**Kick-off: six-axis arc welding arm**

Our customers weld steel frames in short runs and can't find enough welders. We will offer them a floor-standing six-axis robot arm for MIG welding, delivered with its wire feeder, spool holder and torch. Plan for 400 a year.

**Work**
- Payload 8 kg at the tool flange, torch included, with its centre of mass up to 120 mm in front of the flange and 80 mm off its axis.
- Reach 1,390 mm from the swing axis to the wrist centre.
- Two stations on opposite sides, so at least 300° of swing.
- Every axis at 110°/s or faster. Repeatability ±0.1 mm.
- Welding at 350 A, 35% duty. No welding current may stray into the arm.
- After a bump or a torch change, the wire tip must be back within 0.5 mm.

**Surroundings**
- Fenced cell to ISO 10218, with spatter and grinding dust.
- If the controller fails, no main axis may run past its end, even at full drive torque. What breaks must be changeable on site.
- The arm must know its position after the cabinet has been off.
- Under 250 kg without wire, for the usual workshop hoist. Parked height under 1.8 m.

**Must fit**
- Plinth: four M16 on a 300 mm square.
- Tool flange: ISO 9409-1-40-4-M6.
- Wire: 1.2 mm, on S300 spools.
- Torch: air-cooled robot torch with a Euro plug and a 24 mm shank.
- Our controller cabinet: 200 V three-phase servo outputs and 24 V for brakes.

**Making**
We assemble and test here, and have turning, milling and grinding. Within reach are foundries for iron and light alloys, forges, sheet-metal and welding shops, moulders and printers of plastics, rubber cutters and gear makers. Drives and electrical parts can be bought.

The designer's answer:

## What the load asks of each axis

In the worst pose the upper arm and the centre of mass beyond the elbow lie level with the shoulder, with 8 kg at the brief's limits. I take estimated masses: upper arm 34 kg, elbow 20, feeder 10, forearm 11, wrist 3.

- **Elbow:** mass times lever about its axis adds up to 13.6 kg m forward and 10.0 kg m upward. √(13.6² + 10.0²) × 9.81 = 166 N m.
- **Shoulder:** (34 × 0.25 + 52 × 0.562 + 16.9) × 9.81 = 536 N m.
- **Bend:** the load sits √(236² + 80²) = 249 mm from the wrist centre. 8 × 9.81 × 0.249, plus 1.5 for the wrist, is 21 N m.
- **Swing:** no weight to hold, but about 70 kg m² to accelerate.

| Axis | Needed, N m | Rated / peak, N m | Speed | Motor speed |
|---|---|---|---|---|
| Swing | inertia | 580 / 1,500 | 130°/s | 2,620 rpm |
| Shoulder | 536 | 580 / 1,500 | 130°/s | 2,620 rpm |
| Elbow | 166 | 245 / 612 | 130°/s | 2,730 rpm |
| Roll | 21 | 39 / 98 | 270°/s | 3,000 rpm |
| Bend | 21 | 24 / 54 | 170°/s | 2,830 rpm |
| Twist | 6 | 12 / 34 | 450°/s | 3,750 rpm |

At its rated torque, swing reaches full speed in 2.27 / (580 / 70) = 0.27 s, without the rotor's inertia.

## Decisions from floor to wire tip

**1. A serial arm with the elbow motor at the elbow.** A parallel link could keep that motor low. But its 6 kg cost only 6 × 0.56 × 9.81 = 33 N m at the shoulder, and a link adds joints and limits the elbow's range. Links of 562 and 640 mm, with offsets of 170 and 155, give 170 + 562 + √(640² + 155²) = 1,390.5 mm. An upper arm of a round 560 would miss the reach by 1.5 mm, and save the shoulder only 1 N m.

**2. The feeder rides on the elbow, the spool on the turret.** A feeder on the turret would save 10 × 0.56 × 9.81 = 55 N m, but the stiff torch cable would then cross shoulder and elbow too. On the elbow its run is 890 mm. The heavy wire spool stays low, and its wire reaches the feeder through a free liner.

**3. A one-sided upper arm of ductile iron.** A fork would need a second bearing at each end and leave no free side for the motors. The arm is a closed box about 102 × 93 mm at the waist, with walls of about 7 to 10. Even the drive's peak gives only 1,500,000 × 51 / 4.8 million = 16 MPa there, so stiffness decides. Aluminium would bend more than twice as far, and the hoist's limit leaves room for iron. Base and turret are cast iron. Elbow housing and forearm, which the shoulder must lift, are A356.

**4. Cycloidal reducers at the three main axes.** They take the shock of a stop better than a thin flexspline. Swing and shoulder use the same type of 1.9 kW motor and 121:1 unit. The shoulder's torque is 6 × 121 × 0.8 = 580 N m. Nine M10 join its output to the arm by friction: 9 × 50 kN × 0.15 × 0.05 m = 3,375 N m against a peak of 1,500.

**5. The swing cables roll around the reducer.** A hollow reducer would pass them straight up, but would end the sharing with the shoulder. So the base has a ring about 80 mm wide, in which a loop of conduit, 25 outside, rolls between two smooth sheets.

**6. A hollow roll axis.** A motor in line with the forearm would block the wrist's leads. The roll motor sits beside the axis and drives a hollow strain wave unit by belt. The leads twist inside a tube of 22 bore.

**7. Wrist motors inside the forearm.** Putting them behind the roll axis would save 0.65 × (0.39 + 0.465) × 9.81 = 5.5 N m at the elbow, and cost two concentric shafts. Here each 100 W motor lies across the forearm and drives by belt under a side cover. One turns the bend reducer. The other turns a mitre pair in the wrist, which drives the twist reducer.

**8. Stops meant to bend before the castings break.** Each main axis has a screwed-in pin of 42CrMo4 in a polyurethane sleeve. The shoulder's is the worst: 1,500 / 0.123 m = 12.2 kN. At the 16 mm neck that gives 12,200 × 24 / 402 = 728 MPa against a yield of about 750. With the arm's weight on top, (1,500 + 536) / 0.123 = 16.6 kN bends the neck slightly, but it holds up to 683 × 750 / 24 = 21,300 N. At that yield, a crash bends it fully at 28 kN or less, and the pin is changed. These sums are for standing loads. At full speed, swing alone brings 70 × 2.27² / 2 = 180 J more, without the rotor's share. How far that bends a pin, and whether the castings bear 28 kN, must be worked out before release.

The feeder sets where the backward stops stand. With the upper arm at −64° it can strike the turret from −105° of elbow on, and with the arm at −85° already from −70°. So the shoulder's range ends at −65° and the elbow's at −80°, and the pins act 3° later. At the shoulder's stop, −68°, the feeder would strike at 105 − 4 × 35 / 21 = 98° backward, 15° beyond the elbow's stop at 83°. Full reach takes arctan (640 / 155) = 76.4° backward, which the elbow keeps; the range given up beyond that would only fold the forearm over backward.

**9. Three insulated breaks.** The spool of live wire turns on a plastic hub, the feeder stands on laminate rails 16 thick, and a laminate flange parts the collision sensor from the wrist. Inside the feeder, the live parts stand on insulators of their own. The current lead is 50 mm²: 350 × √0.35 = 207 A, where handbooks allow such welding cable about 285 A without a pause.

**10. Pins that find the wire tip again.** A round pin and a diamond pin place the torch holder on the sensor. A third pin keys the torch's shank.

## Making 400 a year

- **Sand castings, then milling:** base, turret, upper arm, elbow housing, forearm, elbow cover and side covers. At this volume, cores give the cable ways without permanent moulds. The shapes get draft of 1.2° and machined pads. The arm's two reducer seats are jig-ground to size and distance.
- **Turning:** motor flange, roll hub, trunnion, bearing cap, twist housing, tool flange, shafts, pulleys, spacer and stop pins.
- **Milling from plate or bar:** wrist body, torch holder and cap, swing stop, zero plate.
- **Laser, and folding where needed:** feeder case, brackets, motor plates and connector plate. Bends have an inner radius of one thickness.
- **Nylon powder printing:** cable clamps and the boot at the arm's head, which need no tools.
- **Hot-formed ABS sheet:** spool shell and lid.
- **Cut rubber:** gaskets.
- **Sawn or turned laminate and acetal:** insulators and cable tube.

**Bought:** servo motors with brakes and absolute encoders, reducers, belts, bearings, seals, mitre gears, feed unit, spool hub, collision sensor, torch, enabling switch, sockets, glands and fasteners.

## Cables and hoses

One harness runs from two 40-pole sockets in the base to four motors. Soft conduits, 40 outside, carry it past shoulder and elbow. The wrist harness unplugs under the elbow's cover. Two lithium cells on a hatch keep the encoder counts, and are changed from outside. In the feeder, a 6 mm hose takes the gas from its valve to the torch socket.

## Putting it together

1. Fit swing stop, lower loop guide and zero plate to the base.
2. Fit two stop pins, the swing reducer, the arm harness with its clamp, and the upper guide to the turret. Lower it on, and drive the output screws from below.
3. Fit the swing motor, then the shoulder's reducer from the right and its motor from the left.
4. Hoist on the upper arm.
5. Build the elbow on the bench, with its roll belt in before the roll motor, and mount it. Fit the elbow motor, lead the harness up and clamp it.
6. Add roll hub, forearm and wrist harness.
7. Build the wrist into the fork. Fit its motors, and tension the belts.
8. Close the covers. Add spool, feeder, sensor and torch.
9. Test earths, brakes and enabling switch, and set the zeros with gauge pins.

For service, the stop pins come out by a hexagon key, and the swing pin through the connector window.

## Check against the brief

| Target | Verdict |
|---|---|
| Payload 8 kg | To be tested: on estimated masses the shoulder keeps 8% of its holding torque and the bend 12%. Bearing life to be confirmed |
| Reach 1,390 mm | Met: 170 + 562 + 658.5 = 1,390.5 mm |
| Swing 300° | Met: 340° |
| 110°/s | Met: slowest axis 130°/s |
| ±0.1 mm; tip within 0.5 mm | To be tested |
| 350 A at 35% | Met in the feeder's lead, 207 A against 285; torch heating to be tested |
| No stray current | Insulated at spool, feeder and wrist; to be tested |
| Stops at full torque | To be tested: by calculation the pins hold a standing load, and act 15° before the feeder strikes, but drive torque and weight together bend the shoulder's slightly. Blow at speed and castings not yet worked out |
| Position kept | By the cells; for how long isn't shown, and needs their capacity and the encoders' standby current |
| Under 250 kg | Met: estimated 216 kg, though 10% over my own budget of 196 |
| Parked under 1.8 m | Met: 1.60 m, upper arm upright |
| ISO 10218; spatter and dust | To be assessed and tested |
| Plinth, flange, spool, torch, cabinet | Met: four 18 mm holes 300 apart; four M6 on 40, rim 50; S300 hub; 24 mm clamp, Euro socket; 200 V motors, 24 V brakes |

**Weak spots**
- The torch can hit the forearm. The controller must keep out of that zone.
- The torch cable is too short for a half turn of roll together with a whole turn of twist, which the controller must bar too.
- At the very end of the elbow's range, its cable conduit bends to a radius of about 30 mm by estimate, too tight for a moving conduit 40 across. Its loop must be lengthened or rerouted; then its life is to be tested.
- The wrist axes have no hard stops, so a runaway can tear their cables. A stop or a hard-wired limit has to be settled.
- Links pass 3 mm apart, so the arm must stay behind its fence. For teaching inside it, the cabinet is set to hold the arm to 250 mm/s. A three-position enabling switch, not in the model yet but to be delivered with the arm and wired into the cabinet's two-channel stop circuit, lets it move only while the switch is held in its middle position.
- At swing and elbow, the motor's and reducer's pilots need two set-ups, the second clocked within 0.01 mm.

design.py (build123d, millimetres) builds the pieces and their assembly, and ends with product, the parts list, where each made piece names the folder of its shop programs. Part 1 of 5:

FILE: design.py
"""Six-axis arc welding arm, 8 kg at 1,390 mm, with wire feeder, spool and torch.

In each link's frame X points forward, Y to the robot's left and Z up, with the upper arm upright and the forearm level.
Castings are drawn in their link's frame, round pieces about their own Z.
It works bolted down in a fenced cell: its links pass each other 3 mm apart, unguarded.
"""
import math
from collections import namedtuple
from functools import cache

from build123d import *


# ---------------------------------------------------------------- axes
SHOULDER_X, SHOULDER_Z, UPPER_ARM, ELBOW_RISE, FOREARM, FLANGE_X = 170, 505, 562, 155, 640, 116
POSE = {"swing": -11, "shoulder": -64, "elbow": 64.5, "roll": 2, "bend": 67, "twist": -5}
# The axes' own ranges. Backward, shoulder and elbow end before the feeder can meet the turret, which it does from elbow -105 on at shoulder -64, and from -70 on at shoulder -85.
# The torch can meet the arm inside them, so the welding controller also keeps out of these zones: bend beyond 80 toward the torch's side;
# and the turns of roll and twist that would wind the torch's cable round the wrist.
LIMITS = {"swing": (-170, 170), "shoulder": (-65, 120), "elbow": (-80, 80), "roll": (-180, 180), "bend": (-135, 135), "twist": (-360, 360)}
OVERRUN = 3  # degrees from the shoulder's limits to its stops
FOOT, FOOT_THICK, FOOT_CORNER = 350, 20, 8

HERE, DOWN = Location(), Rot(180, 0, 0)
FORWARD, BACKWARD, LEFT, RIGHT = Rot(0, 90, 0), Rot(0, -90, 0), Rot(-90, 0, 0), Rot(90, 0, 0)
BASE = Pos(Z=FOOT_THICK)  # heights in base and turret count from the top of the foot
TURRET = BASE * Rot(0, 0, POSE["swing"])
ARM = TURRET * Pos(SHOULDER_X, 0, SHOULDER_Z) * Rot(0, POSE["shoulder"], 0)
ELBOW = ARM * Pos(0, 0, UPPER_ARM) * Rot(0, POSE["elbow"], 0)
FORE = ELBOW * Pos(0, 0, ELBOW_RISE) * Rot(POSE["roll"], 0, 0)
WRIST = FORE * Pos(FOREARM, 0, 0) * Rot(0, POSE["bend"], 0)
TOOL = WRIST * Rot(POSE["twist"], 0, 0)

# ---------------------------------------------------------------- fits and fasteners
FIT, LEAD_IN, DRAFT = 0.04, 0.5, 1.2  # a spigot's play, the chamfer at each seat, degrees of draft
SLOPE = math.tan(math.radians(DRAFT))
PITCH = {3: 0.5, 4: 0.7, 5: 0.8, 6: 1, 8: 1.25, 10: 1.5, 12: 1.75}
CLEARANCE = {3: 3.4, 4: 4.5, 5: 5.5, 6: 6.6, 8: 9, 10: 11, 12: 12.5}
HEAD = {3: 5.5, 4: 7, 5: 8.5, 6: 10, 8: 13, 10: 16}
HEX_KEY = {3: 2.5, 4: 3, 5: 4, 6: 5, 8: 6, 10: 8}
MARK = (4, 3)  # a drilled sight mark, for finding an axis's zero by eye
# Self-clinching nuts M4: the shank, which is the sheet's hole, and the body.
CLINCH, CLINCH_SHANK, CLINCH_BODY = (5.4, 7.9), 0.9, 2

# Cap screws are of class 12.9. Threads in metal get thread locker and grease plugs get sealant; the screws of covers, earth and current go in dry.
# Screws bear on the plane "at" and point along its -Z; grip is what they pass before their thread.
Bolts = namedtuple("Bolts", "d length grip at points kind", defaults=[[(0, 0)], "Cap"])
# A dowel stands half on each side of the plane "at".
Dowel = namedtuple("Dowel", "d length at")
DIAMOND_PLAY, DIAMOND_LAND, DIAMOND_FLANK = 0.02, 1, 30  # a diamond pin's head: its play, the width of its two lands, and degrees of its flanks
# A round piece starts at z = start; outside and inside are steps of (diameter, z where it ends), and its edges are broken by so much.
Round = namedtuple("Round", "start outside inside edge", defaults=[[], LEAD_IN])


def polar(radius, angle, *z):
    return (radius * math.cos(math.radians(angle)), radius * math.sin(math.radians(angle)), *z)


def circle_of(count, diameter, first=0):
    return [polar(diameter / 2, first + 360 * k / count) for k in range(count)]


def grid_of(xs, ys):
    return [(x, y) for k, x in enumerate(xs) for y in ys[::-1 if k % 2 else 1]]


# ---------------------------------------------------------------- motors: flange face at z = 0, shaft toward +Z, sockets toward +X
Servo = namedtuple("Servo", "size plate pilot circle screw shaft shaft_length length cap cap_length")
SERVO_130 = Servo(130, 12, 110, 145, 8, 22, 57, 128, 96, 32)
SERVO_130_SHORT = SERVO_130._replace(length=100, cap_length=26)
SERVO_60 = Servo(60, 8, 50, 70, 5, 14, 30, 112, 54, 23)
SERVO_40 = Servo(40, 6, 30, 46, 4, 8, 26, 84, 36, 18)
SOCKET_HEIGHT, SHAFT_FLAT, KEY, END_SHIELD, SEAM = 12, 0.5, 6, 7, 1

# ---------------------------------------------------------------- reducers: the case's seat at z = 0, output toward +Z
Reducer = namedtuple("Reducer", "flange thick pilot back front output face")
BIG_CYCLOID = Reducer(183, 22, 150, 20, 40, 128, 48)
SMALL_CYCLOID = Reducer(133, 18, 112, 18, 34, 94, 42)
# Grease goes in on the motor's side, passes the gears, and leaves through the output flange to a plug in the next link.
BIG_OUTLET, SMALL_OUTLET, OUTLET_D = (-32, 0), (-20, 0), 8
OUTLET_RING_D = 13  # the counterbore in that link for the O-ring that seals the passage across the joint
HOLLOW_WAVE = Reducer(110, 12, 90, 8, 26, 85, 38)
WRIST_WAVE = Reducer(72, 8, 56, 5, 18, 44, 22.5)
BIG_CASE = Bolts(8, 35, BIG_CYCLOID.thick, Pos(Z=BIG_CYCLOID.thick), circle_of(12, 168, 15))
BIG_OUTPUT = Bolts(10, 25, 10, Pos(Z=BIG_CYCLOID.face + 10), circle_of(9, 100))
BIG_DOWEL = Dowel(8, 20, Pos(0, 28, BIG_CYCLOID.face))
SMALL_CASE = Bolts(5, 30, SMALL_CYCLOID.thick, Pos(Z=SMALL_CYCLOID.thick), circle_of(12, 123, 15))
SMALL_OUTPUT = Bolts(8, 20, 7, Pos(Z=SMALL_CYCLOID.face + 7), circle_of(6, 70))
SMALL_DOWEL = Dowel(8, 20, Pos(0, 35, SMALL_CYCLOID.face))
ROLL_CASE = Bolts(4, 20, HOLLOW_WAVE.thick, Pos(Z=HOLLOW_WAVE.thick), circle_of(8, 101, 22.5))
ROLL_OUTPUT = Bolts(5, 20, 13, Pos(Z=HOLLOW_WAVE.face + 13), circle_of(8, 72))
BEND_CASE = Bolts(3, 16, WRIST_WAVE.thick, DOWN, circle_of(8, 64, 22.5))
BEND_OUTPUT = Bolts(4, 12, 6, Pos(Z=WRIST_WAVE.face + 6), circle_of(8, 27))
BEND_DOWEL = Dowel(6, 12, Pos(Z=WRIST_WAVE.face))  # centres the wrist on the output
BEND_DOWEL_SEAT = BEND_DOWEL.d - 0.02  # P7 in the wrist body, whose hole is open to the mitre gears
TWIST_CASE = Bolts(3, 16, WRIST_WAVE.thick, Pos(Z=WRIST_WAVE.thick), circle_of(12, 64))
TWIST_OUTPUT = Bolts(4, 10, 4, Pos(Z=WRIST_WAVE.face + 4), circle_of(6, 17))
TWIST_DOWEL = Dowel(4, 12, Rot(0, 0, -135) * Pos(0, 17, WRIST_WAVE.face))
INPUT_BEARING, INPUT_BEARINGS = (8, 16, 0, 5), (-WRIST_WAVE.back, 9)  # in the bend reducer, on both sides of its wave generator
SEAL_BORE, SEAL_D, SEAL_WIDTH, SEAL_THROAT = 40, 55, 8, 46
GEAR_SCREW = Bolts(6, 55, 41, Pos(Z=41))  # from the end of the motor's shaft
SEAL_WASHER = (6.7, 10, -1, 0)  # keeps the grease from passing along that screw
O_RING, O_RING_Z, O_RING_DEPTH, O_RING_GROOVE = 2, -8, 1.6, 2.7
OUTPUT_RECESS, PINION_D, GENERATOR_D, CAM = 3, 18, 22, 8

# ---------------------------------------------------------------- stops of swing, shoulder and elbow
# A screwed-in pin of hardened and tempered bar, in a polyurethane sleeve. Its neck starts under the casting's face and bears the drive's peak torque;
# a crash bends it at 510 N m, or 28 kN at most, which the long shank spreads over the casting. It is then unscrewed by its hexagon socket, and changed
STOP_PIN_D, STOP_SHANK_D, STOP_NECK, STOP_PIN_SUNK, BUMPER_D, BUMPER_HEIGHT = 16, 22, 12, 70, 26, 20
STOP_ROOT, STOP_KEY, STOP_RELIEF = 2, (8, 7, 11), (7.7, 3)  # the neck's fillet; the socket's width, depth and pilot; the thread relief's diameter and width
STOP_LEVER = 8  # block, lugs and noses meet the sleeve no nearer to that face
STOP_THREAD = Bolts(10, 12, 0, Pos(Z=-STOP_PIN_SUNK))
STOP_PIN = Round(-STOP_PIN_SUNK - STOP_THREAD.length, [(STOP_THREAD.d, -STOP_PIN_SUNK), (STOP_SHANK_D - FIT / 2, -STOP_NECK), (STOP_PIN_D, BUMPER_HEIGHT)])

# ---------------------------------------------------------------- base
BASE_D, BASE_TOP, BASE_BORE = 346, 226, 320
BOX_END, BOX_WIDTH, BOX_TOP, BOX_WALL = -270, 240, 192, 9
PEDESTAL_D, PEDESTAL_BORE, PEDESTAL_DECK, PEDESTAL_PAD_X = 152, 124, 20, -86
SOLE_RELIEF_D, SOLE_RELIEF = 280, 3
ANCHOR_D, ANCHORS, SPOT_FACE_D, SPOT_FACE = 18, grid_of((-150, 150), (-150, 150)), 34, 2  # for four M16 from above
FOOT_PIN_D, FOOT_PINS = 12, [(-112, 158), (112, 158)]  # two dowels put the robot back in its taught place
DRAIN_D, DRAINS = 7, circle_of(4, 182, 45)
GASKET, GASKET_GAP, PLATE = 1, 0.85, 5
PANEL = Pos(BOX_END - GASKET_GAP, 0, BOX_TOP / 2) * BACKWARD * Rot(0, 0, -90)  # the connector plate, X to the right and Y up
PANEL_SIZE, PANEL_WINDOW = (230, 186), (196, 150)
PANEL_SCREWS = Bolts(5, 12, PLATE + GASKET_GAP, Pos(Z=PLATE), grid_of((-106, 0, 106), (-84, 84)))
PANEL_SOCKETS, SOCKET_CUTOUT = [Pos(x, -6, PLATE) * Rot(0, 0, 90) for x in (74, 14)], (86, 36)  # heavy-duty size 16B, holes 103 x 32
SOCKET_SCREWS = Bolts(4, 8, 4, Pos(Z=4), grid_of((-51.5, 51.5), (-16, 16)))
SOCKET_DEPTH = 16
EARTH_SCREW, EARTH_WASHER, EARTH_PAD_D = Bolts(5, 8, 1.6, Pos(Z=1.6)), (5.3, 10, -0.6, 0), 16  # the lugs' seats are masked from the paint
PANEL_EARTH, BASE_EARTH = Pos(44, 62, 0) * DOWN, Pos(PEDESTAL_PAD_X, 0, 92) * BACKWARD
HATCH, HATCH_SIZE, HATCH_WINDOW, HATCH_THICK = Pos(-60, 0, PLATE + GASKET_GAP) * Rot(0, 0, 90), (134, 86), (106, 70), 2
HATCH_SCREWS = Bolts(4, 8, HATCH_THICK + GASKET_GAP, Pos(Z=HATCH_THICK), grid_of((-60, 60), (-30, 30)))
BOARD_SIZE, BOARD_THICK, STANDOFF, STANDOFF_D = (100, 64), 1.6, 12, 4.2
BOARD = Pos(Z=HATCH_THICK - STANDOFF) * Rot(0, 180, 0)
BOARD_SCREWS = Bolts(3, 8, BOARD_THICK, Pos(Z=BOARD_THICK), grid_of((-45, 45), (-27, 27)))
CELL_HOLDERS, HOLDER_PEGS = [(-36, 19), (-36, 0)], [(2.75, 6), (49.25, -6)]  # Keystone 2460, from the plus pin
STOP, STOP_WIDTH, STOP_HEIGHT, SHELF_X, SHELF_Z = Pos(146, 0, 142), 20, 72, 137, 200  # the block's round back, on the floor of its pocket
STOP_SCREW = Bolts(5, 50, 42, Pos(Z=42))
ZERO_PLATE, ZERO_PLATE_SIZE, ZERO_PLATE_THICK = Pos(165.5, 0, 213) * Rot(0, -DRAFT, 0) * FORWARD, (14, 66), 3
ZERO_NOSE = (12, 15)  # its width, and its reach under the turret's rim
ZERO_SCREWS = Bolts(4, 8, ZERO_PLATE_THICK, Pos(Z=ZERO_PLATE_THICK), [(0, -27), (0, 27)], "Button")

# ---------------------------------------------------------------- turret
TURRET_Z, TURRET_PARTING, TURRET_D, TURRET_WALL, RIM_D = 222, 232, 342, 9, 366
SEAT_RECESS, BOSS_D, DECK_Z, DECK_THICK = 12, 196, 323, 25
LABYRINTH, LABYRINTH_Z = (BASE_BORE - 5, 342), BASE_TOP + 1.5  # the greased groove in which the base's rim runs
# Level sections of the mound and of the neck under the shoulder: z, rear, front, right, left, rear radius, front radius.
MOUND = [(245, -220, 290, -232, 235, 90, 150), (296, -182, 262, -174, 212, 70, 140), (325, -152, 244, -137, 192, 55, 135),
         (362, -118, 222, -107, 163, 35, 125), (400, -94, 198, -101, 128, 22, 105), (434, -84, 160, -99, 99, 16, 90)]
NECK = [(335, 70, 160, -62, 40, 15, 45), (375, 72, 170, -69, 22, 15, 36), (405, 74, 190, -69, 4, 15, 26), (430, 76, 226, -69, -5, 15, 20), (470, 80, 250, -68, -8, 15, 16)]
WELL_FRONT, WELL_WIDTH, DECK_PAD = 68, 174, (-78, 60, 156)
BARREL_D, BARREL_RIGHT, BARREL_LEFT = 208, -71, -3
TOP_BOSS, TOP_BOSS_Y, TOP_BOSS_Z = (36, 24), -58, 646
REAR_BOSS, REAR_BOSS_D = Pos(-58, 104, 437), 28
LIFTING_EYES = [Bolts(12, 21, 0, at) for at in (Pos(SHOULDER_X, TOP_BOSS_Y, TOP_BOSS_Z), REAR_BOSS)]  # threads for two eye bolts DIN 580 M12
LEDGE, LEDGE_Z = [(112, -97), (161, -97), (172, -28), (112, -28)], 364
LEDGE_BOSS, LEDGE_BOSS_SIZE = Pos(152, -70, LEDGE_Z), (22, 8)
BAND_ANGLE, BAND_TOP, BAND_RISE = 91, 297, 1.5  # the raised panel on the drum's front
RIM_MARKS = [Rot(0, 0, a) * Pos(RIM_D / 2 - 3, 0, 241) * FORWARD for a in (-3.5, 3.5)]
HOOD_Y, HOOD_ROOT_Y = -180, -92
HOOD_GABLE = [(-88, 272), (-91, 334), (-46, 374), (-10, 382), (53, 318), (50, 272)]
HOOD_ROOT = [(-128, 250), (-132, 345), (-78, 408), (-24, 400), (64, 316), (62, 250)]
HOOD_GLAND = Pos(-24, -142, 344) * FORWARD
HOOD_MOUTH = (56, 60)
HOOD_POCKET, HOOD_POCKET_X = grid_of((HOOD_Y + TURRET_WALL, -126), (285, 308)), (-60, 42)  # cores out the sill under that mouth
FRONT_HOLE, FRONT_HOLE_D = Rot(0, 0, 24) * Pos(TURRET_D / 2, 0, 378) * FORWARD, 50
FRONT_GROMMET, FRONT_GROMMET_THICK, LEAD_D = FRONT_HOLE * Pos(Z=-29), 10, 7  # grommets are slit, and go on over the laid leads
REAR_HOLE, REAR_HOLE_D = (-112, -60), 34  # the swing motor's leads leave here
REAR_GROMMET = Pos(*REAR_HOLE, DECK_Z - 3) * DOWN
WELL_PLUGS = Bolts(8, 8, 0, Pos(Z=DECK_Z - 3), grid_of([-122], (-38, 38)), "Set")  # shut the holes by which the mill holds the casting
SWING_SEAT = Pos(Z=TURRET_Z + SEAT_RECESS) * DOWN
SWING_MOTOR = Pos(Z=DECK_Z) * Rot(0, 180, 0)
PEDESTAL_TOP = TURRET_Z + SEAT_RECESS - BIG_CYCLOID.face
SHOULDER_SEAT_Y = BARREL_RIGHT + SEAT_RECESS
SHOULDER_SEAT = Pos(SHOULDER_X, SHOULDER_SEAT_Y, SHOULDER_Z) * RIGHT
FLANGE_SEAT = Pos(SHOULDER_X, BARREL_LEFT, SHOULDER_Z) * LEFT
MOTOR_FLANGE_D, MOTOR_FLANGE_THICK, MOTOR_FLANGE_SPIGOT = 178, 33, 130  # the spigot, h7 in H7, centres the motor's pinion in the reducer
MOTOR_FLANGE = Round(-SEAL_WIDTH, [(MOTOR_FLANGE_SPIGOT - FIT / 2, 0), (MOTOR_FLANGE_D, MOTOR_FLANGE_THICK)], [(SEAL_D, 0), (SEAL_THROAT, 28), (SERVO_130.pilot, MOTOR_FLANGE_THICK)])
FLANGE_SCREWS, FLANGE_NOTCH, FLANGE_RING_Z = Bolts(8, 25, 12, Pos(Z=12), circle_of(6, 160, 30)), 16, -4
SHOULDER_MOTOR = FLANGE_SEAT * Pos(Z=MOTOR_FLANGE_THICK) * DOWN * Rot(0, 0, -90)
GREASE_Z, GREASE_WAY, GREASE_ACROSS, GREASE_ALONG = 14, 5, 50, 23
GREASE_OUTLETS = [Pos(x, 0, -SEAL_WIDTH) * DOWN for x in (45, -45)]
SHOULDER_PLUGS = [Bolts(6, 8, 0, Rot(0, 0, a) * Pos(MOTOR_FLANGE_D / 2, 0, GREASE_Z) * FORWARD, kind="Set") for a in (0, 180)]
INLET_R, INLET_ANGLE = 95, 153
SWING_INLET = Bolts(6, 8, 0, Pos(*polar(INLET_R, INLET_ANGLE, DECK_Z - 3)), kind="Set")
SWING_OUTLET = Bolts(6, 8, 0, Pos(-PEDESTAL_D / 2 - 2, 0, 158) * BACKWARD, kind="Set")  # behind the connector plate
BASE_PORT = Pos(*BIG_OUTLET, PEDESTAL_TOP)
SWING_WAYS = [(33, BASE_PORT), (50, SWING_OUTLET.at)]
SWING_DOG = Pos(-144, 0, TURRET_Z) * DOWN  # changed through the connector plate's window
SWING_RIB = [(-166, 42), (-148, 25), (-108, 25), (-84, 44)]  # carries that pin, and ties wall, deck and the reducer's boss together
SHOULDER_STOP_ANGLE, SHOULDER_STOP_R, LUG_ROOM_D = 32, 123, 280  # behind the lowest point of the arm's hub, past which the pin comes out
SHOULDER_STOP = Pos(SHOULDER_X, BARREL_RIGHT, SHOULDER_Z) * Rot(0, SHOULDER_STOP_ANGLE, 0) * Pos(Z=-SHOULDER_STOP_R) * RIGHT
SHOULDER_RIB = [(-49, 48), (-36, -25), (21, -25), (49, 48)]  # carries that pin, and hangs from the barrel
TURRET_EARTH = Pos(-108, 0, DECK_Z)

# ---------------------------------------------------------------- upper arm
ARM_HUB_D, ARM_HEAD_D, ARM_WAIST, ARM_WALL, ARM_EDGE = 208, 154, 102, 8, 12
HUB_POCKET_D, HEAD_POCKET_D = 164, 118
ARM_BLENDS = (330, 300)  # radii from the waist into hub and head
ARM_HUB_Y, ARM_INNER_Y, ARM_PARTING, ARM_FLOOR_Y, ARM_OUTER_Y = -74, -91, -102, -127, -184
TUNNEL = (116, 486)  # where the cable tunnel's roof begins and ends
ARM_SIDE = [(ARM_HUB_Y, -120), (ARM_HUB_Y, 118), (ARM_INNER_Y, 230), (ARM_INNER_Y, 652), (-137, 652), (ARM_OUTER_Y, 476), (ARM_OUTER_Y, 128), (-134, -120)]
ARM_PANEL, ARM_PANEL_DEPTH = (62, 300), 3
ARM_SHOULDER = Pos(0, SHOULDER_SEAT_Y, 0) * RIGHT
ELBOW_SEAT_Y = -70
ELBOW_SEAT = Pos(0, ELBOW_SEAT_Y, 0) * RIGHT
ARM_ELBOW = Pos(Z=UPPER_ARM) * ELBOW_SEAT
ARM_LUG_R, ARM_LUG_TIP, ARM_LUG_ROOT, ARM_LUG_Y = 132, 18, 36, -112  # one lug for each end of the shoulder's range; its root in degrees
ARM_NOSE_ANGLES, ARM_NOSE_R, ARM_NOSE = {-1: -61.5, 1: 136}, 98, 24  # behind and in front, from the top of the head; they meet the elbow's bumper 3 degrees past each limit
ARM_EARTH = Pos(30, ARM_FLOOR_Y, 100) * RIGHT
ARM_RELIEF_D, ARM_RELIEF = 24, 1  # in the middle of each ground seat
ARM_OUTLETS = Bolts(6, 8, 0, Pos(0, ARM_FLOOR_Y, 0) * RIGHT, [BIG_OUTLET, (SMALL_OUTLET[0], UPPER_ARM)], "Set")
ARM_PORTS = [ARM_SHOULDER * Pos(*BIG_OUTLET, BIG_CYCLOID.face) * DOWN, ARM_ELBOW * Pos(*SMALL_OUTLET, SMALL_CYCLOID.face) * DOWN]

# ---------------------------------------------------------------- elbow
ELBOW_BARREL_D, ELBOW_RIGHT, ELBOW_LEFT, ELBOW_WALL = 148, -88, 12, 7
ELBOW_REAR, COLLAR_D, COLLAR_BORE, COLLAR_START, COLLAR_END = -25, 160, 132, 130, 184
# Sections of the box about the roll axis: x, right, left, half height, corner radius.
ELBOW_BOX = [(ELBOW_REAR, -88, 93, 66, 10), (10, -88, 93, 66, 10), (45, -88, 93, 66, 11), (76, -86, 93, 67, 20),
             (104, -82, 93, 70, 37), (130, -77, 89, 74, 60), (152, -72, 73, 73, 66)]
ELBOW_LEDGE, COLLAR_MARK = 92, Pos(COLLAR_END - 6, -COLLAR_D / 2, ELBOW_RISE) * RIGHT
ELBOW_NECK = [(-62, 20), (-18, 100), (172, 100), (160, 76), (112, 8), (60, -4)]
TOP_PAD, TOP_PAD_Z, TOP_WINDOW = (-18, 134, 132), ELBOW_RISE + 81, (8, 118, -54, 14)
ELBOW_MOTOR = Pos(0, ELBOW_LEFT, 0) * RIGHT * Rot(0, 0, 180)
ELBOW_SEAL_Y, ELBOW_PAD = -12, 136
ELBOW_PLUGS = [Bolts(6, 8, 0, Pos(0, -42, 0) * Rot(0, a, 0) * Pos(Z=ELBOW_BARREL_D / 2 + 1), kind="Set") for a in (180, 270)]
ELBOW_STOP, ELBOW_STOP_PAD = Pos(56, ELBOW_RIGHT, 74) * RIGHT, (42, 70)
ELBOW_GLAND = Pos(ELBOW_REAR, -63, ELBOW_RISE - 22) * BACKWARD
GROMMET, GROMMET_D = Pos(6, 60, ELBOW_RISE - 65), 25  # the elbow motor's leads leave here
ELBOW_EARTHS = [Pos(x, y, ELBOW_RISE - 47) for x, y in ((62, -42), (82, -28))]  # for the arm's earth wire and the forearm's, under the top window
ROLL_SEAT_X, ROLL_MOTOR_X, ROLL_CENTRES, ROLL_BELT_X, ROLL_RIB = 146, 97, 52.1, 121.5, 9
ROLL_PLATE, ROLL_PLATE_THICK, ROLL_TAKE_UP, ROLL_RIB_GAP = (60, 90), 5, 5, 58
ROLL_PLATE_SCREWS = Bolts(5, 16, ROLL_PLATE_THICK, DOWN, grid_of((-13, 13), (-37, 37)))
ROLL_SEAT = Pos(ROLL_SEAT_X, 0, ELBOW_RISE) * FORWARD
ROLL_MOTOR = Pos(ROLL_MOTOR_X, ROLL_CENTRES, ELBOW_RISE) * FORWARD * Rot(0, 0, -90)
REAR_COVER = Pos(ELBOW_REAR - GASKET_GAP, 28, ELBOW_RISE) * BACKWARD  # X up, Y to the left
REAR_COVER_SIZE, REAR_COVER_DEPTH, REAR_COVER_WALL, REAR_COVER_CORNER, REAR_WINDOW = 128, 135, 4, 24, (104, 114)
REAR_COVER_FLANGE = 8
REAR_COVER_SCREWS = Bolts(5, 16, REAR_COVER_FLANGE + GASKET_GAP, Pos(Z=REAR_COVER_FLANGE), grid_of((-56, 56), (-56, 56)))
USER_SOCKET, USER_BOSS_D = Pos(34, -REAR_COVER_SIZE / 2 - 6, 84) * RIGHT, 34  # just low enough for the corner screw to pass

# ---------------------------------------------------------------- belts: HTD 5M, 9 wide
BELT_PITCH, BELT_WIDTH, BELT_BACK, PITCH_LINE, PULLEY_WIDTH = 5, 9, 1.7, 0.57, 10.5
GROOVE_DEPTH, GROOVE_ROOT, GROOVE_TIP, GROOVE_FLANK = 2.16, 1.56, 0.5, 7  # the 5M groove of JB/T 7512.2: depth, radii at root and tip, degrees of each flank
Pulley = namedtuple("Pulley", "teeth bore collar screw")  # the belt's middle at z = 0; the collar, which is the set screws' hub, toward -Z
ROLL_DRIVER = Pulley(24, SERVO_60.shaft, 8, Bolts(4, 12, 0, Pos(18.5, 0, -9.25) * FORWARD, kind="Set"))
ROLL_DRIVEN = Pulley(32, 38, 8, Bolts(4, 8, 0, Pos(26.5, 0, -9.25) * FORWARD, kind="Set"))
WRIST_PULLEY = Pulley(20, SERVO_40.shaft, 6, Bolts(3, 10, 0, Pos(13.5, 0, -8.25) * FORWARD, kind="Set"))

# ---------------------------------------------------------------- forearm
HUB_D, HUB_SPIGOT, HUB_FACE, FORE_FLANGE = 156, 100, 195, 11
ROLL_OUT = Pos(ROLL_SEAT_X, 0, 0) * FORWARD
TUBE_D, TUBE_BORE = 27, 22
ROLL_HUB = Round(180, [(100, 186), (HUB_D, HUB_FACE), (HUB_SPIGOT - FIT, 197)], [(HOLLOW_WAVE.output, 184), (TUBE_D, 197)])
CABLE_TUBE = Round(110, [(TUBE_D - 0.2, 197), (46, 201)], [(TUBE_BORE, 201)])
TUBE_SCREWS = Bolts(3, 8, 4, Pos(Z=201), circle_of(2, 37))
FORE_SCREWS = Bolts(5, 12, 5, Pos(HUB_FACE + 5, 0, 0) * FORWARD, [polar(70, side + a) for side in (0, 180) for a in (-28, 0, 28)])
FORE_DOWEL = Dowel(6, 12, Pos(HUB_FACE, 58, 0) * FORWARD)
FORE_DOWEL_SEAT = FORE_DOWEL.d - 0.02  # P7 in the hub, so that the diamond pin can't turn
FORE_HEIGHT, FORE_SIDE, FORE_START, FORE_WALL, FORE_NECK_D, FORE_BORE = 108, 61, 305, 7, 100, 86
TRAY_WIDTH, TRAY_Y, FORE_ROOM_Y, FORK_GAP, FORK_ROOT = 88, 52, 44, 78, 524
BEND_CENTRES, TWIST_CENTRES, WRIST_BELT_Y = 250, 175, 71
MOTOR_WINDOW, CLAMP_WINDOW, FORE_CLAMP_X = (44, 70), (30, 50), 310
FORE_EARTH = Pos(278, -TRAY_Y, -16) * RIGHT
BEND_MOTOR = Pos(FOREARM - BEND_CENTRES, -TRAY_Y, 0) * RIGHT * Rot(0, 0, 90)
TWIST_MOTOR = Pos(FOREARM - TWIST_CENTRES, TRAY_Y, 0) * LEFT * Rot(0, 0, 90)
MOTOR_PLATE, MOTOR_PLATE_THICK, BELT_TAKE_UP = (56, 72), 4, 2
PLATE_SCREWS = Bolts(4, 12, MOTOR_PLATE_THICK, Pos(Z=MOTOR_PLATE_THICK), grid_of((-21, 21), (-28, 28)))
BEND_SEAT = Pos(FOREARM, -TRAY_Y - WRIST_WAVE.thick, 0) * LEFT
CAP_SEAT = Pos(FOREARM, TRAY_Y + WRIST_WAVE.thick, 0) * RIGHT
COVER_HEIGHT, COVER_LIP, COVER_FLAT, COVER_WALL, COVER_NOTCH = 26, 4, 76, 4, 9
COVER_SPAN = FOREARM - FORE_START
SIDE_COVERS = [Pos(FORE_START + COVER_SPAN / 2, 0, 0) * way * Pos(Z=FORE_SIDE + GASKET_GAP) for way in (RIGHT, LEFT)]
COVER_RIM = (FORE_HEIGHT + TRAY_WIDTH) / 4
COVER_SCREWS = Bolts(4, 12, COVER_LIP + GASKET_GAP, Pos(Z=COVER_LIP),
                     [(-COVER_SPAN / 2 - COVER_RIM, 0), *grid_of([COVER_SPAN * (k / 3 - 0.5) for k in range(4)], (-COVER_RIM, COVER_RIM)), (COVER_SPAN / 2 + COVER_RIM, 0)])

# ---------------------------------------------------------------- wrist: round pieces are measured from the wrist's centre
WRIST_D, WRIST_WIDTH, WRIST_FACE, CROSS_BORE, TWIST_BORE = 104, 75, 58, 36, 30
BEND_OUT = Pos(-FOREARM, 0, 0) * BEND_SEAT
# The mitre gears run in grease; trunnion and twist housing are set on flange sealant.
WRIST_PLUGS = [Bolts(6, 8, 0, Rot(0, a, 0) * Pos(0, y, WRIST_D / 2), kind="Set") for a, y in ((-3, -10), (-36, 10), (-162, 0))]  # inlet, vent
SMALL_BEARING, LARGE_BEARING = (8, 11.5, 19, 6), (25, 28.8, 37, 7)  # 698 and 6805, sealed on both sides: bore, inner ring, outside, width
SHAFT_BEARINGS, CHEEK_BEARING, BEVEL_END = (24, 54), 52, 82
BEVEL_SHAFT = Round(9, [(7.98, 24), (8.005, 30), (10.5, 54), (8.005, 60), (7.98, BEVEL_END)])  # seats k5
BEVEL_FLATS = [(9, 22), (66, BEVEL_END)]
# An end screw and a thick washer clamp the twist's wave generator, a spacer and the bearing's inner ring against the shaft's shoulder
GENERATOR_SPACER, GENERATOR_WASHER = Round(60, [(11.5, 67.5)], [(8.1, 67.5)], 0.2), (4.3, 12, -1.6, 0)
GENERATOR_SCREW = Bolts(4, 10, 2.1, Pos(Z=BEVEL_END + 2.1))
MITRE_MODULE, MITRE_TEETH, MITRE_FACE, MITRE_HUB = 1.25, 20, 6, 20
MITRE_SCREW = Bolts(4, 6, 0, Pos(9.5, 0, 18.5) * FORWARD, kind="Set")
TRUNNION = Round(24, [(CROSS_BORE - FIT, WRIST_WIDTH / 2), (54, 43.5), (28, CHEEK_BEARING), (25.01, 61.5)], [(19.03, 60), (16, 61.5)])  # journal k5, and play for retaining compound in the bore
TRUNNION_SCREWS = Bolts(4, 12, 6, Pos(Z=43.5), circle_of(4, 45, 45))
BEARING_CAP = Round(48.5, [(WRIST_WAVE.pilot - FIT, TRAY_Y), (WRIST_WAVE.flange, 60), (44, 62)], [(37.03, 59.5), (33, 62)])  # the outer ring finds its place along the axis
TWIST_SEAT_X = FLANGE_X - 14 - WRIST_WAVE.face
TWIST_SEAT = Pos(TWIST_SEAT_X, 0, 0) * FORWARD
TWIST_SQUARE = 74
TWIST_HOUSING = Round(24, [(TWIST_BORE - FIT, WRIST_FACE), (98, 66), (WRIST_WAVE.flange, TWIST_SEAT_X)], [(19.03, 60), (16, 64), (30, 74), (WRIST_WAVE.pilot, TWIST_SEAT_X)])
HOUSING_SCREWS = Bolts(5, 16, 8, Pos(Z=66), circle_of(4, 85, 45))
TWIST_PLUG, TWIST_WAY = Bolts(4, 8, 0, Pos(-TWIST_SQUARE / 2, 0, 62) * BACKWARD, kind="Button"), 30.5  # shuts the twist reducer's grease way
TWIST_WAY_STEP, TWIST_WAY_D = 20, 2.2  # the way narrows before it enters the web between bearing and reducer
# ISO 9409-1-40-4-M6: rim 50 h8, recess 25 H7 with 6 free over the screws' heads, four M6 and a 6 H7 pin hole on a circle of 40.
TOOL_FLANGE = Round(FLANGE_X - 16, [(50 - FIT / 2, FLANGE_X)], [(WRIST_WAVE.output, FLANGE_X - 14), (10, FLANGE_X - 10), (25, FLANGE_X)])
TOOL_SCREWS = Bolts(6, 20, 10, Pos(Z=FLANGE_X + 10), circle_of(4, 40))  # 3 N m, as their heads bear on laminate
TOOL_DOWEL = Dowel(6, 12, Pos(*polar(20, 135, FLANGE_X)))

# ---------------------------------------------------------------- mastering
# At an axis's zero, and only there, a gauge pin passes through a reamed hole of one link into one of the next, parallel to the axis; the bend's is under the left cover.
# For the twist a gauge block lies on the housing's flat, located by two holes, and guides that pin aslant into the flange's rim, midway between two tool screws
ZERO_D, ZERO_DEPTH = 4, 8
SWING_ZERO, SHOULDER_ZERO, ELBOW_ZERO = Pos(175.5, 0), Pos(11, 0, 130), Rot(0, ARM_NOSE_ANGLES[1], 0) * Pos(Z=90)
ROLL_ZERO, BEND_ZERO, ZERO_RIB = Rot(-45, 0, 0) * Pos(Z=72.5), Rot(0, 70, 0) * Pos(Z=COVER_RIM), 16
TWIST_ZERO = Rot(0, 0, -45) * Pos(0, 25, FLANGE_X - 8)
# Each hole's mouth and its depth.
ZEROS = {"Zero plate": [(ZERO_PLATE.inverse() * SWING_ZERO * Pos(Z=TURRET_Z - 1), 16)],
         "Turret": [(SWING_ZERO * Pos(Z=TURRET_Z) * DOWN, 30), (Pos(SHOULDER_X, BARREL_RIGHT, SHOULDER_Z) * SHOULDER_ZERO * RIGHT, 26)],
         "Upper arm": [(SHOULDER_ZERO * Pos(0, ARM_HUB_Y) * LEFT, 12), (Pos(0, ELBOW_RIGHT - STOP_LEVER, UPPER_ARM) * ELBOW_ZERO * LEFT, 17)],
         "Elbow housing": [(ELBOW_ZERO * Pos(0, ELBOW_RIGHT) * RIGHT, ZERO_DEPTH), (Pos(COLLAR_END, 0, ELBOW_RISE) * ROLL_ZERO * FORWARD, ZERO_DEPTH)],
         "Roll hub": [(BACKWARD * Pos(HUB_FACE, 0) * ROLL_ZERO * FORWARD, 10)],
         "Forearm": [(Pos(FOREARM, FORE_SIDE) * BEND_ZERO * LEFT, 23)], "Wrist body": [(Pos(0, WRIST_WIDTH / 2) * BEND_ZERO * LEFT, ZERO_DEPTH)],
         "Twist housing": [(Pos(x, TWIST_SQUARE / 2, 62) * LEFT, ZERO_DEPTH) for x in (-22, 22)], "Tool flange": [(TWIST_ZERO * LEFT, ZERO_DEPTH)]}
ROLL_ZERO_WAY, ROLL_ZERO_WAY_D = Pos(HUB_FACE, 0) * ROLL_ZERO * BACKWARD, 5.5  # lets the pin through the forearm's flange

# ---------------------------------------------------------------- torch
SENSOR_D, SENSOR_CUP, SENSOR_START, SENSOR_END, HOLDER_X = 62, 54, 122, 190, 207
SWITCH_TURN = Rot(0, 0, -45)
INSULATOR = Round(FLANGE_X - 3, [(25 - FIT, FLANGE_X), (SENSOR_D, SENSOR_START), (SENSOR_CUP - FIT, 136)])
SENSOR_SCREWS = [Bolts(4, 12, 3.5, Rot(0, 0, a) * Pos(SENSOR_D / 2 - 0.5, 0, 129) * FORWARD, kind="Button") for a in (45, 225, 315)]  # the switch has the fourth place
HOLDER_THICK, HOLDER_WIDTH, HOLDER_TAIL, CLAMP_LENGTH, CLAMP_BACK, CAP_THICK, CLAMP_GAP, CAP_CHAMFER = 22, 44, 22, 36, 46, 22, 1, 2
HOLDER_STEP, LEAD_HOLE = 1.5, (6, 12, 1)  # the bar is narrower than the clamp by a step on each side; its cross hole, with the counterbore's diameter and depth
LEAD_HOLE_AT = Pos(HOLDER_X + HOLDER_THICK / 2, HOLDER_STEP - HOLDER_WIDTH / 2, 42) * RIGHT
HOLDER_SCREWS = Bolts(6, 30, HOLDER_THICK, Pos(HOLDER_X + HOLDER_THICK, 0, 0) * FORWARD, [(-11, 0), (11, 0)])
HOLDER_DOWELS = [Dowel(6, 12, Pos(HOLDER_X, y, 0) * FORWARD) for y in (-12, 12)]  # a round dowel places the holder on the sensor, and a diamond pin clocks it
HOLDER_PIN_SEAT = HOLDER_DOWELS[0].d - 0.02  # P7, so that the pins stay in the holder
TORCH_ANGLE, TORCH_SHANK, TORCH_D, TORCH_BACK, TORCH_NUT = 26, 24, 36, 115, 28
TORCH = Pos(245, 0, 181) * Rot(0, 90 + TORCH_ANGLE, 0)  # the clamp's middle; Z toward the tip, X toward the sensor
CAP_SCREWS = Bolts(5, 25, 15, Pos(-14.5, 0, 0) * BACKWARD, grid_of((-10, 10), (-16, 16)))
TORCH_DOWEL = Dowel(6, 12, Pos(TORCH_SHANK / 2, 0, -9) * BACKWARD)  # keys the torch's shank, so that a new torch finds the tool point
HOLDER_PINS = [(TORCH_DOWEL, TORCH * TORCH_DOWEL.at), *[(dowel, dowel.at * DOWN) for dowel in HOLDER_DOWELS]]
NECK_D, NECK_STRAIGHT, NECK_RADIUS, NECK_ANGLE, NECK_END = 17, 99, 90, 22, 14
NOZZLE = Pos(NECK_RADIUS, 0, NECK_STRAIGHT) * Rot(0, NECK_ANGLE, 0) * Pos(-NECK_RADIUS, 0, NECK_END)
NOZZLE_D, NOZZLE_START, NOZZLE_END, STICK_OUT = 22, 18, 86, 14
EURO_COLLAR, CURRENT_COLLAR, PLUG_LENGTH = (52, 36), (52, 24), 92

# ---------------------------------------------------------------- wire feeder: the middle of its underside at the origin
FEEDER_LENGTH, FEEDER_WIDTH, FEEDER_HEIGHT, FEEDER_CHAMFER = 292, 180, 217, 28
CHASSIS, SKIN, DOOR_SPLIT, DOOR_SILL, PARTITION_Y, WIRE_Y, WIRE_Z = 2, 1.5, 13, 116, -17, 21, 71
TOP_PLATE, TOP_PLATE_THICK = (-22, 136, -68, 92), 4
TOP_SCREWS = Bolts(4, 12, TOP_PLATE_THICK, Pos(Z=TOP_PAD_Z + TOP_PLATE_THICK), [(2, -56), (64, -60), (122, -40), (124, 24)], "Button")
BRACKET_THICK, BRACKET_HEIGHT, BRACKET_WIDTH, BRACKET_LENGTH = 3, 33, 120, 284
RAIL, RAIL_Y = (284, 20, 16), 75
BRACKET = Pos(-46, 18, TOP_PAD_Z + TOP_PLATE_THICK)
FEEDER = BRACKET * Pos(Z=BRACKET_HEIGHT + RAIL[2])
RAILS = [BRACKET * Pos(0, y, BRACKET_HEIGHT) for y in (-RAIL_Y, RAIL_Y)]
BRACKET_SCREWS = Bolts(6, 16, TOP_PLATE_THICK + BRACKET_THICK, Pos(Z=TOP_PAD_Z + TOP_PLATE_THICK + BRACKET_THICK), [(-6, -26), (-6, 54), (86, 54), (86, 26)])
RAIL_SCREWS = Bolts(5, 12, BRACKET_THICK, Pos(Z=-BRACKET_THICK) * DOWN, [(-70, 0), (70, 0)])
FLOOR_SCREWS = Bolts(5, 12, CHASSIS, Pos(Z=RAIL[2] + CHASSIS), [(-120, 0), (120, 0)])
SKIN_X = (-100, 92)
HOOD_SCREWS = Bolts(4, 8, SKIN, Pos(0, -FEEDER_WIDTH / 2, 11) * RIGHT, [(x, 0) for x in SKIN_X], "Button")
HINGE_LEAF, KNUCKLE_D, HINGES = (36, 20, 2), 8, [Pos(x, DOOR_SPLIT + 0.5, FEEDER_HEIGHT) for x in SKIN_X]
HINGE_AXIS = Pos(Z=KNUCKLE_D / 2 + 0.5) * FORWARD
HINGE_SCREWS, DOOR_SCREWS = (Bolts(4, 8, HINGE_LEAF[2] + under, Pos(Z=HINGE_LEAF[2]), grid_of((-10, 10), [y]), "Button") for under, y in ((SKIN, -13), (0, 13)))
LATCH, LATCH_STEM, LATCH_FLATS = Pos(0, FEEDER_WIDTH / 2, 34) * LEFT, 10, 6  # its cam turns behind the chassis's lip
LATCH_SCREW = Bolts(4, 8, 0, Pos(Z=-LATCH_STEM - 3) * DOWN, kind="Button")
FRONT_WALL = Pos(FEEDER_LENGTH / 2, 0, 0) * FORWARD * Rot(0, 0, 90)  # X to the left, Y up
REAR_WALL = Pos(-FEEDER_LENGTH / 2, 0, 0) * BACKWARD * Rot(0, 0, -90)  # X to the right, Y up
PARTITION_SCREWS = [Bolts(4, 8, CHASSIS, wall, [(y, 40), (y, 109)], "Button") for wall, y in ((FRONT_WALL, 3), (REAR_WALL, -3))]
SCREEN_SCREW = Bolts(4, 8, 0, FRONT_WALL, [(-65, 13)], "Button")  # the case's terminal for a screened torch lead
VENT, VENTS = (60, 6), grid_of((-84, -4, 76), (29, 50, 141, 162))
EURO_SOCKET, POWER_SOCKET = FRONT_WALL * Pos(WIRE_Y, WIRE_Z), REAR_WALL * Pos(-60, 35)
SPARE_PORT, SPARE_PORT_D = FRONT_WALL * Pos(66, 83), 21  # for a push-pull torch's socket

PORT_COVER = (14, 85, 52, 114)  # blanks that port, and reaches round the Euro socket's collar
PORT_SCREWS = Bolts(4, 8, SKIN, Pos(Z=SKIN), [(73, 61), (73, 105)], "Button")
# All that carries the welding voltage (both sockets, the feed unit and the wire's inlet) stands on insulators, 8 or more from the case.
COLLAR_SCREWS, COLLAR_SPIGOT, COLLAR_REACH = Bolts(4, 10, CHASSIS, Pos(Z=-CHASSIS) * DOWN, [(0, -21), (0, 21)]), 30, 8
SOCKET_STEM, LUG_SEAT, LUG_STUD, LUG_PALM, LUG_WASHER = 22, Pos(Z=-24) * DOWN, 14, 3, (12.2, 21, 0, 2)  # a lug 50-12 lies on the stem's shoulder, under a spring washer and a nut
INLET_THICK, INLET_THREAD = 14, (12, 1)
INLET_INSULATOR = Round(-COLLAR_REACH, [(COLLAR_SPIGOT, 0), (EURO_COLLAR[0], INLET_THICK)])
# The water couplings serve a water-cooled torch only, and have no hoses behind them
WATER_PORTS, TRIGGER_SOCKET = [FRONT_WALL * Pos(y, 17) for y in (-46, -20)], FRONT_WALL * Pos(42, 20)
WIRE_INLET, GAS_VALVE, CONTROL_SOCKET = REAR_WALL * Pos(-WIRE_Y, WIRE_Z), REAR_WALL * Pos(-60, 150), REAR_WALL * Pos(48, 150)
FEED_PLATE = (176, 88, 10)
FEED_UNIT = Pos(15, PARTITION_Y + FEED_PLATE[2], WIRE_Z) * LEFT
FEED_MOTOR_D, FEED_ROLL_D, FEED_PINION_D, WIRE_D = 60, 30, 20, 1.2
FEED_ROLLS = [Pos(x, y * (FEED_ROLL_D + 0.4) / 2, WIRE_Y - FEED_UNIT.position.Y) for y in (1, -1) for x in (-25.4, 25.4)]
FEED_PINION = Pos(0, FEED_ROLLS[0].position.Y, WIRE_Y - FEED_UNIT.position.Y)
FEED_SCREWS = Bolts(4, 20, 12, Pos(Z=12), grid_of((-38, 38), (-37, 37)))
FEED_PLATE_SCREWS, FEED_NOTCH = Bolts(4, 16, FEED_PLATE[2], HERE, grid_of((-80, 80), (-28, 28))), (104, 98)
PARTITION_PORT, PARTITION_PORT_D = (-50, 160), 24
TIE_BRIDGE, TIE_EYE = Pos(116, PARTITION_Y, 130) * LEFT, 5

# ---------------------------------------------------------------- wire spool, D300
SPOOL_PAD, SPOOL_PAD_SIZE, SPOOL_PAD_THICK = Pos(10, 176, 292) * LEFT, (84, 50), 26
SPOOL_BRACKET_THICK, SPOOL_SHELF_Z = 5, 338
SPOOL_SCREWS = Bolts(8, 16, SPOOL_BRACKET_THICK, SPOOL_PAD * Pos(Z=SPOOL_BRACKET_THICK), grid_of((-28, 28), (-12, 12)))
SHELL_D, SHELL_DEPTH, SHELL_WALL, SHELL_RIM, SHELL_DRAFT, SHELL_CORNER = 326, 64, 2, 5, 4, 32
SHELL_EDGE, SHELL_CREASE, LID_LIP, LID_LIP_WALL, LID_PLAY = 12, 2, 8, 1.7, 1  # the lid's lip goes over the shell's rim, and only one way round
SPOOL = Pos(62, 300, 383) * LEFT
SPOOL_WIDTH, SPOOL_BORE, SPOOL_PIN, LINER_D = 103, 50.5, 44.5, 8  # ISO 544 S300
SPOOL_SEAT, SPOOL_NUT, SPINDLE_FOOT, SPINDLE_NOSE = -55, (80, 10), 48, 18
SHELL, LID = Rot(0, 180, 0), Rot(0, 0, 90)
OUTLET_WALL = 2.2  # the sheet thins less on the flank
# The wire runs off the bottom of the spool at a tangent, into a coupling in the shell's corner
SHELL_OUTLET = Pos(SHELL_D / 2 - SHELL_WALL + OUTLET_WALL, 116, 0) * Rot(0, -SHELL_DRAFT, 0) * Pos(Z=18) * FORWARD
# The spindle stands on the steel bracket and the knob's washer on the spindle's nose, so that neither joint clamps plastic
SPINDLE_SCREWS = Bolts(6, 16, SPOOL_BRACKET_THICK, DOWN * Pos(Z=SHELL_DEPTH + SPOOL_BRACKET_THICK), circle_of(4, 28, 45))
SHELL_SCREWS = Bolts(4, 8, SHELL_WALL, Pos(Z=SHELL_WALL - SHELL_DEPTH), grid_of((-60, 60), (-14, 14)), "Button")
SPINDLE_END = SHELL_DEPTH + 0.3
LID_KNOB = Bolts(10, 20, 2.5, Pos(Z=SPINDLE_END + 2.5))
LID_WASHER = (10.5, 30, -2.5, 0)

# ---------------------------------------------------------------- harness clamps: the foot at z = 0, the cable along Y
# Saddle and clamp meet at the centre and squeeze the bundle or its conduit. A rib lies in a conduit's groove, and beyond the conduit's end a jaw closes on the bundle itself.
Clamp = namedtuple("Clamp", "bore centre screws rib jaw", defaults=[0, 0])
BUNDLE_GRIP, JAW_LENGTH = 11.8, 8
CONDUIT_D, LOOP_D, CLAMP_WIDTH, CLAMP_RIB = 40, 25, 14, 1.2  # flexible conduits to IEC 61386, whose sizes are their outside diameters
CONDUIT_CLAMP = Clamp(CONDUIT_D - 0.5, 24, Bolts(5, 40, 32, Pos(Z=32), [(-26, 0), (26, 0)]), 1.5, BUNDLE_GRIP)
TRUNK_CLAMP = Clamp(LOOP_D - 0.5, 26, Bolts(4, 40, 32, Pos(Z=32), [(-16, 0), (16, 0)]), 1, 15.6)
BRANCH_CLAMP = Clamp(7.7, 10, Bolts(4, 25, 18, Pos(Z=18), [(-9, 0), (9, 0)]))
GLAND_THREAD, GLAND_PITCH, GLAND_LENGTH = 32, 1.5, 34
GLAND_PASSAGE, GLAND_INSERT, GLAND_CAP = 26, (BUNDLE_GRIP, 32, 2, 14), (40, 7)  # the cap's thread, and where it starts
LOOP_R, TURRET_CLAMP_ANGLE = 114, 192
BASE_CLAMP = Pos(PEDESTAL_PAD_X, 0, 44) * BACKWARD * Rot(0, 0, 180)  # both ends of the swing loop are reached through the connector plate's window
TURRET_CLAMP = Rot(0, 0, TURRET_CLAMP_ANGLE) * Pos(LOOP_R, 0, TURRET_Z) * DOWN * Rot(0, 0, 180)
LOOP_GUIDE, LOOP_GUIDE_THICK, LOOP_GUIDE_GAP = (BOSS_D - 4, BASE_BORE - 8), 1.5, (172, 232)
GUIDE_SCREWS = Bolts(4, 8, LOOP_GUIDE_THICK, Pos(Z=TURRET_Z - LOOP_GUIDE_THICK) * DOWN, circle_of(4, 210, 23), "Button")
FLOOR_GUIDE_SCREWS = GUIDE_SCREWS._replace(at=Pos(Z=LOOP_GUIDE_THICK) * Rot(0, 0, 52))
ARM_CLAMPS = [Pos(0, ARM_FLOOR_Y, z) * RIGHT * Rot(0, 0, angle) for z, angle in ((86, 0), (502, 180))]  # their jaws toward the tunnel
BOOT_FACE, BOOT_WALL, BOOT_PLAY = Pos(0, -169, 532) * Rot(75, 0, 0), 2.5, 1.2
COWL, COWL_D = Pos(0, -183, 538) * Rot(24, 0, 0), 60
BOOT_SCREWS = Bolts(4, 8, BOOT_WALL, Pos(0, ARM_FLOOR_Y - BOOT_WALL, UPPER_ARM) * RIGHT, circle_of(3, 96, 90), "Button")
ELBOW_CLAMP = Pos(36, -16, ELBOW_RISE - 30) * Rot(0, 0, -90)
FORE_CLAMP = Pos(FORE_CLAMP_X, 22, 0) * RIGHT * Rot(0, 0, 90)


# ================================================================ features
def disc(d, z, at):
    return at * Face(Wire.make_circle(d / 2, Plane.XY.offset(z)))


def boss(d, z0, z1, at=HERE):
    extrude(disc(d, z0, at), z1 - z0)


def bore(d, z0, z1, at=HERE, points=((0, 0),)):
    extrude([disc(d, z0, at * Pos(*p)) for p in points], z1 - z0, mode=Mode.SUBTRACT)


def turn(outline, at=HERE, mode=Mode.ADD):
    """Revolves a closed outline of (diameter, z) about the Z of at."""
    revolve(at * Face(Wire.make_polygon([(d / 2, 0, z) for d, z in outline])), Axis.Z.located(at), mode=mode)


def drilled(d, depth, at):
    """A hole from the plane of at along its -Z, down to the drill's point."""
    turn([(0, 0), (d, 0), (d, 0.3 * d - depth), (0, -depth)], at, Mode.SUBTRACT)


def seat(d, mouth, floor, at=HERE):
    """A bore with a lead-in chamfer at its mouth."""
    lead = math.copysign(LEAD_IN, floor - mouth)
    turn([(0, mouth), (d + 2 * LEAD_IN, mouth), (d, mouth + lead), (d, floor), (0, floor)], at, Mode.SUBTRACT)


def block(x0, x1, y0, y1, z0, z1, at=HERE, mode=Mode.ADD):
    extrude(at * Face(Wire.make_polygon([(x0, y0, z0), (x1, y0, z0), (x1, y1, z0), (x0, y1, z0)])), z1 - z0, dir=Plane(at).z_dir, mode=mode)


def rounded(corners, radii, plane):
    """A polygon on a plane, with a radius (or 0) at each corner."""
    face = Face(Wire.make_polygon(corners))
    for corner, radius in zip(corners, radii):
        if radius:
            face = face.fillet_2d(radius, [face.vertices().sort_by_distance((*corner, 0))[0]])
    return plane.location * face


def contour(piece, inside=False):
    """One side of a round piece as (diameter, z), with a lead-in on every edge that stands out."""
    steps, out = (piece.inside, -1) if inside else (piece.outside, 1)
    points, z = [], piece.start
    for k, (d, end) in enumerate(steps):
        falls = [out * (d - steps[n][0]) if 0 <= n < len(steps) else d for n in (k - 1, k + 1)]
        points += [(d - out * 2 * piece.edge, z), (d, z + piece.edge)] if falls[0] > 3 * LEAD_IN else [(d, z)]
        points += [(d, end - piece.edge), (d - out * 2 * piece.edge, end)] if falls[1] > 3 * LEAD_IN else [(d, end)]
        z = end
    return points or [(0, piece.start), (0, piece.outside[-1][1])]


def turn_steps(piece):
    turn(contour(piece) + contour(piece, inside=True)[::-1])


def thread_depth(bolts):
    return math.ceil(bolts.length - bolts.grip + 1.5 * PITCH[bolts.d])


def tapped(bolts, at=HERE, through=0):
    """The threads that screws go into: blind, with the tap drill two pitches deeper, or through a wall."""
    mouth, depth = at * bolts.at * Pos(Z=-bolts.grip), through or thread_depth(bolts)
    bore(bolts.d, -depth, LEAD_IN, mouth, bolts.points)
    if not through:
        bore(bolts.d - PITCH[bolts.d], -depth - 2 * PITCH[bolts.d], -depth, mouth, bolts.points)


def cleared(bolts, at=HERE, sunk=0):
    """Clearance holes, with counterbores that reach so far above the heads' seat."""
    bore(CLEARANCE[bolts.d], -bolts.grip - LEAD_IN, LEAD_IN, at * bolts.at, bolts.points)
    if sunk:
        bore(HEAD[bolts.d] + 1, 0, sunk, at * bolts.at, bolts.points)


def clinched(bolts, sheet, at=HERE):
    """The holes in a sheet for the self-clinching nuts that screws go into."""
    bore(CLINCH[0], -bolts.grip - sheet, -bolts.grip, at * bolts.at, bolts.points)


def ring_groove(bore_d, z):
    """The groove for an O-ring on a spigot that goes into that bore."""
    root, half = bore_d - 2 * O_RING_DEPTH, O_RING_GROOVE / 2
    turn([(root, z - half), (bore_d, z - half), (bore_d, z + half), (root, z + half)], mode=Mode.SUBTRACT)


def dowelled(dowel, at=HERE):
    bore(dowel.d, -dowel.length / 2 - 1, dowel.length / 2 + 1, at * dowel.at)


def pin_hole(d, depth, at):
    """A reamed blind hole from the plane of at, with the drill's point beyond its depth."""
    drilled(d, LEAD_IN + depth + 0.3 * d, at * Pos(Z=LEAD_IN))


def stop_hole(at):
    bore(STOP_SHANK_D, -STOP_PIN_SUNK, LEAD_IN, at)
    tapped(STOP_THREAD, at)


def zero_holes(piece):
    for at, depth in ZEROS[piece]:
        pin_hole(ZERO_D, depth, at)


def motor_screws(servo):
    length = {8: 25, 5: 16, 4: 10}[servo.screw]
    return Bolts(servo.screw, length, servo.plate, Pos(Z=-servo.plate) * DOWN, circle_of(2 if servo is SERVO_40 else 4, servo.circle, 45))


def strip(points, thick, plane, start, end):
    """Sheet bent at an inner radius of one thickness; points lie on its middle line, and it runs from start to end along the plane's normal."""
    with BuildSketch(plane.offset(start)) as section:
        with BuildLine():
            FilletPolyline(*points, radius=1.5 * thick)
        trace(line_width=thick)
    extrude(section.sketch, end - start, dir=plane.z_dir)


# ================================================================ base
@cache
def base_skin():
    """The drum and the connector box, drafted upward from the square foot."""
    side, lean = BOX_WIDTH / 2, SLOPE * BOX_TOP
    with BuildPart() as skin:
        with BuildSketch():
            RectangleRounded(FOOT, FOOT, FOOT_CORNER)
        extrude(amount=-FOOT_THICK, taper=DRAFT)
        turn([(0, 0), (FOOT - 1, 0), (BASE_D, 2), (BASE_D - 2 * SLOPE * BASE_TOP, BASE_TOP), (0, BASE_TOP)], Rot(0, 0, 180))
        with BuildSketch(Plane.YZ.offset(BOX_END)):
            Polygon((-side, 0), (side, 0), (side - lean, BOX_TOP), (lean - side, BOX_TOP), align=None)
        extrude(amount=-BOX_END)
        block(-20, ZERO_PLATE_SIZE[0] / 2 + 2, -50, 50, 0, 10, ZERO_PLATE, Mode.SUBTRACT)
    return skin.part


@cache
def base_room():
    """The ring in which the harness loop rolls, the box's room and the hollow under the pedestal. The stop's shelf is a chord of the ring, without corners"""
    sole, deck = SOLE_RELIEF - FOOT_THICK, PEDESTAL_TOP - PEDESTAL_DECK
    with BuildPart() as room:
        turn([(PEDESTAL_D + 12, 0), (BASE_BORE - 4, 0), (BASE_BORE + 8, 6), (BASE_BORE, SHELF_Z + 4), (BASE_BORE, BASE_TOP + 30), (0, BASE_TOP + 30),
              (0, PEDESTAL_TOP + OUTPUT_RECESS), (PEDESTAL_D - 6, PEDESTAL_TOP + OUTPUT_RECESS), (PEDESTAL_D, 6)], Rot(0, 0, 90))
        with BuildSketch(Plane(PANEL).offset(-18)):
            RectangleRounded(BOX_WIDTH - 3 * BOX_WALL, BOX_TOP - 2 * BOX_WALL - 6, 12)
        extrude(amount=-(-BOX_END - BASE_D / 2 - 18))
        with BuildSketch(Plane(PANEL).offset(30)):
            RectangleRounded(*PANEL_WINDOW, 14)
        extrude(amount=-(-BOX_END - 80))
        block(PEDESTAL_PAD_X, 0, -10, 10, 0, BASE_EARTH.position.Z + 12, mode=Mode.SUBTRACT)
        bore(18, -10, 0, SWING_OUTLET.at)
        shelf = [(SHELF_X, SHELF_Z), (BASE_D / 2, SHELF_Z), (BASE_D / 2, SHELF_Z - 125), (SHELF_X, SHELF_Z - 75)]
        extrude(rounded(shelf, [2, 0, 0, 20], Plane.XZ), BASE_D / 2, both=True, mode=Mode.SUBTRACT)
        turn([(0, sole - 30), (SOLE_RELIEF_D, sole - 30), (SOLE_RELIEF_D, sole), (PEDESTAL_BORE + 12, sole), (PEDESTAL_BORE + 2, sole + 5), (PEDESTAL_BORE, deck), (0, deck)])
        block(-PEDESTAL_BORE / 2 - 2, BIG_OUTLET[0] + 9, -7, 7, SWING_OUTLET.at.position.Z - 9, deck, mode=Mode.SUBTRACT)
    return room.part


def stop_pocket():
    """The floor of the stop's pocket, which is open toward the pedestal."""
    with BuildSketch(Plane(STOP * Pos(-10, 0))) as pocket:
        SlotCenterToCenter(20, STOP_WIDTH)
    return pocket.sketch.face()
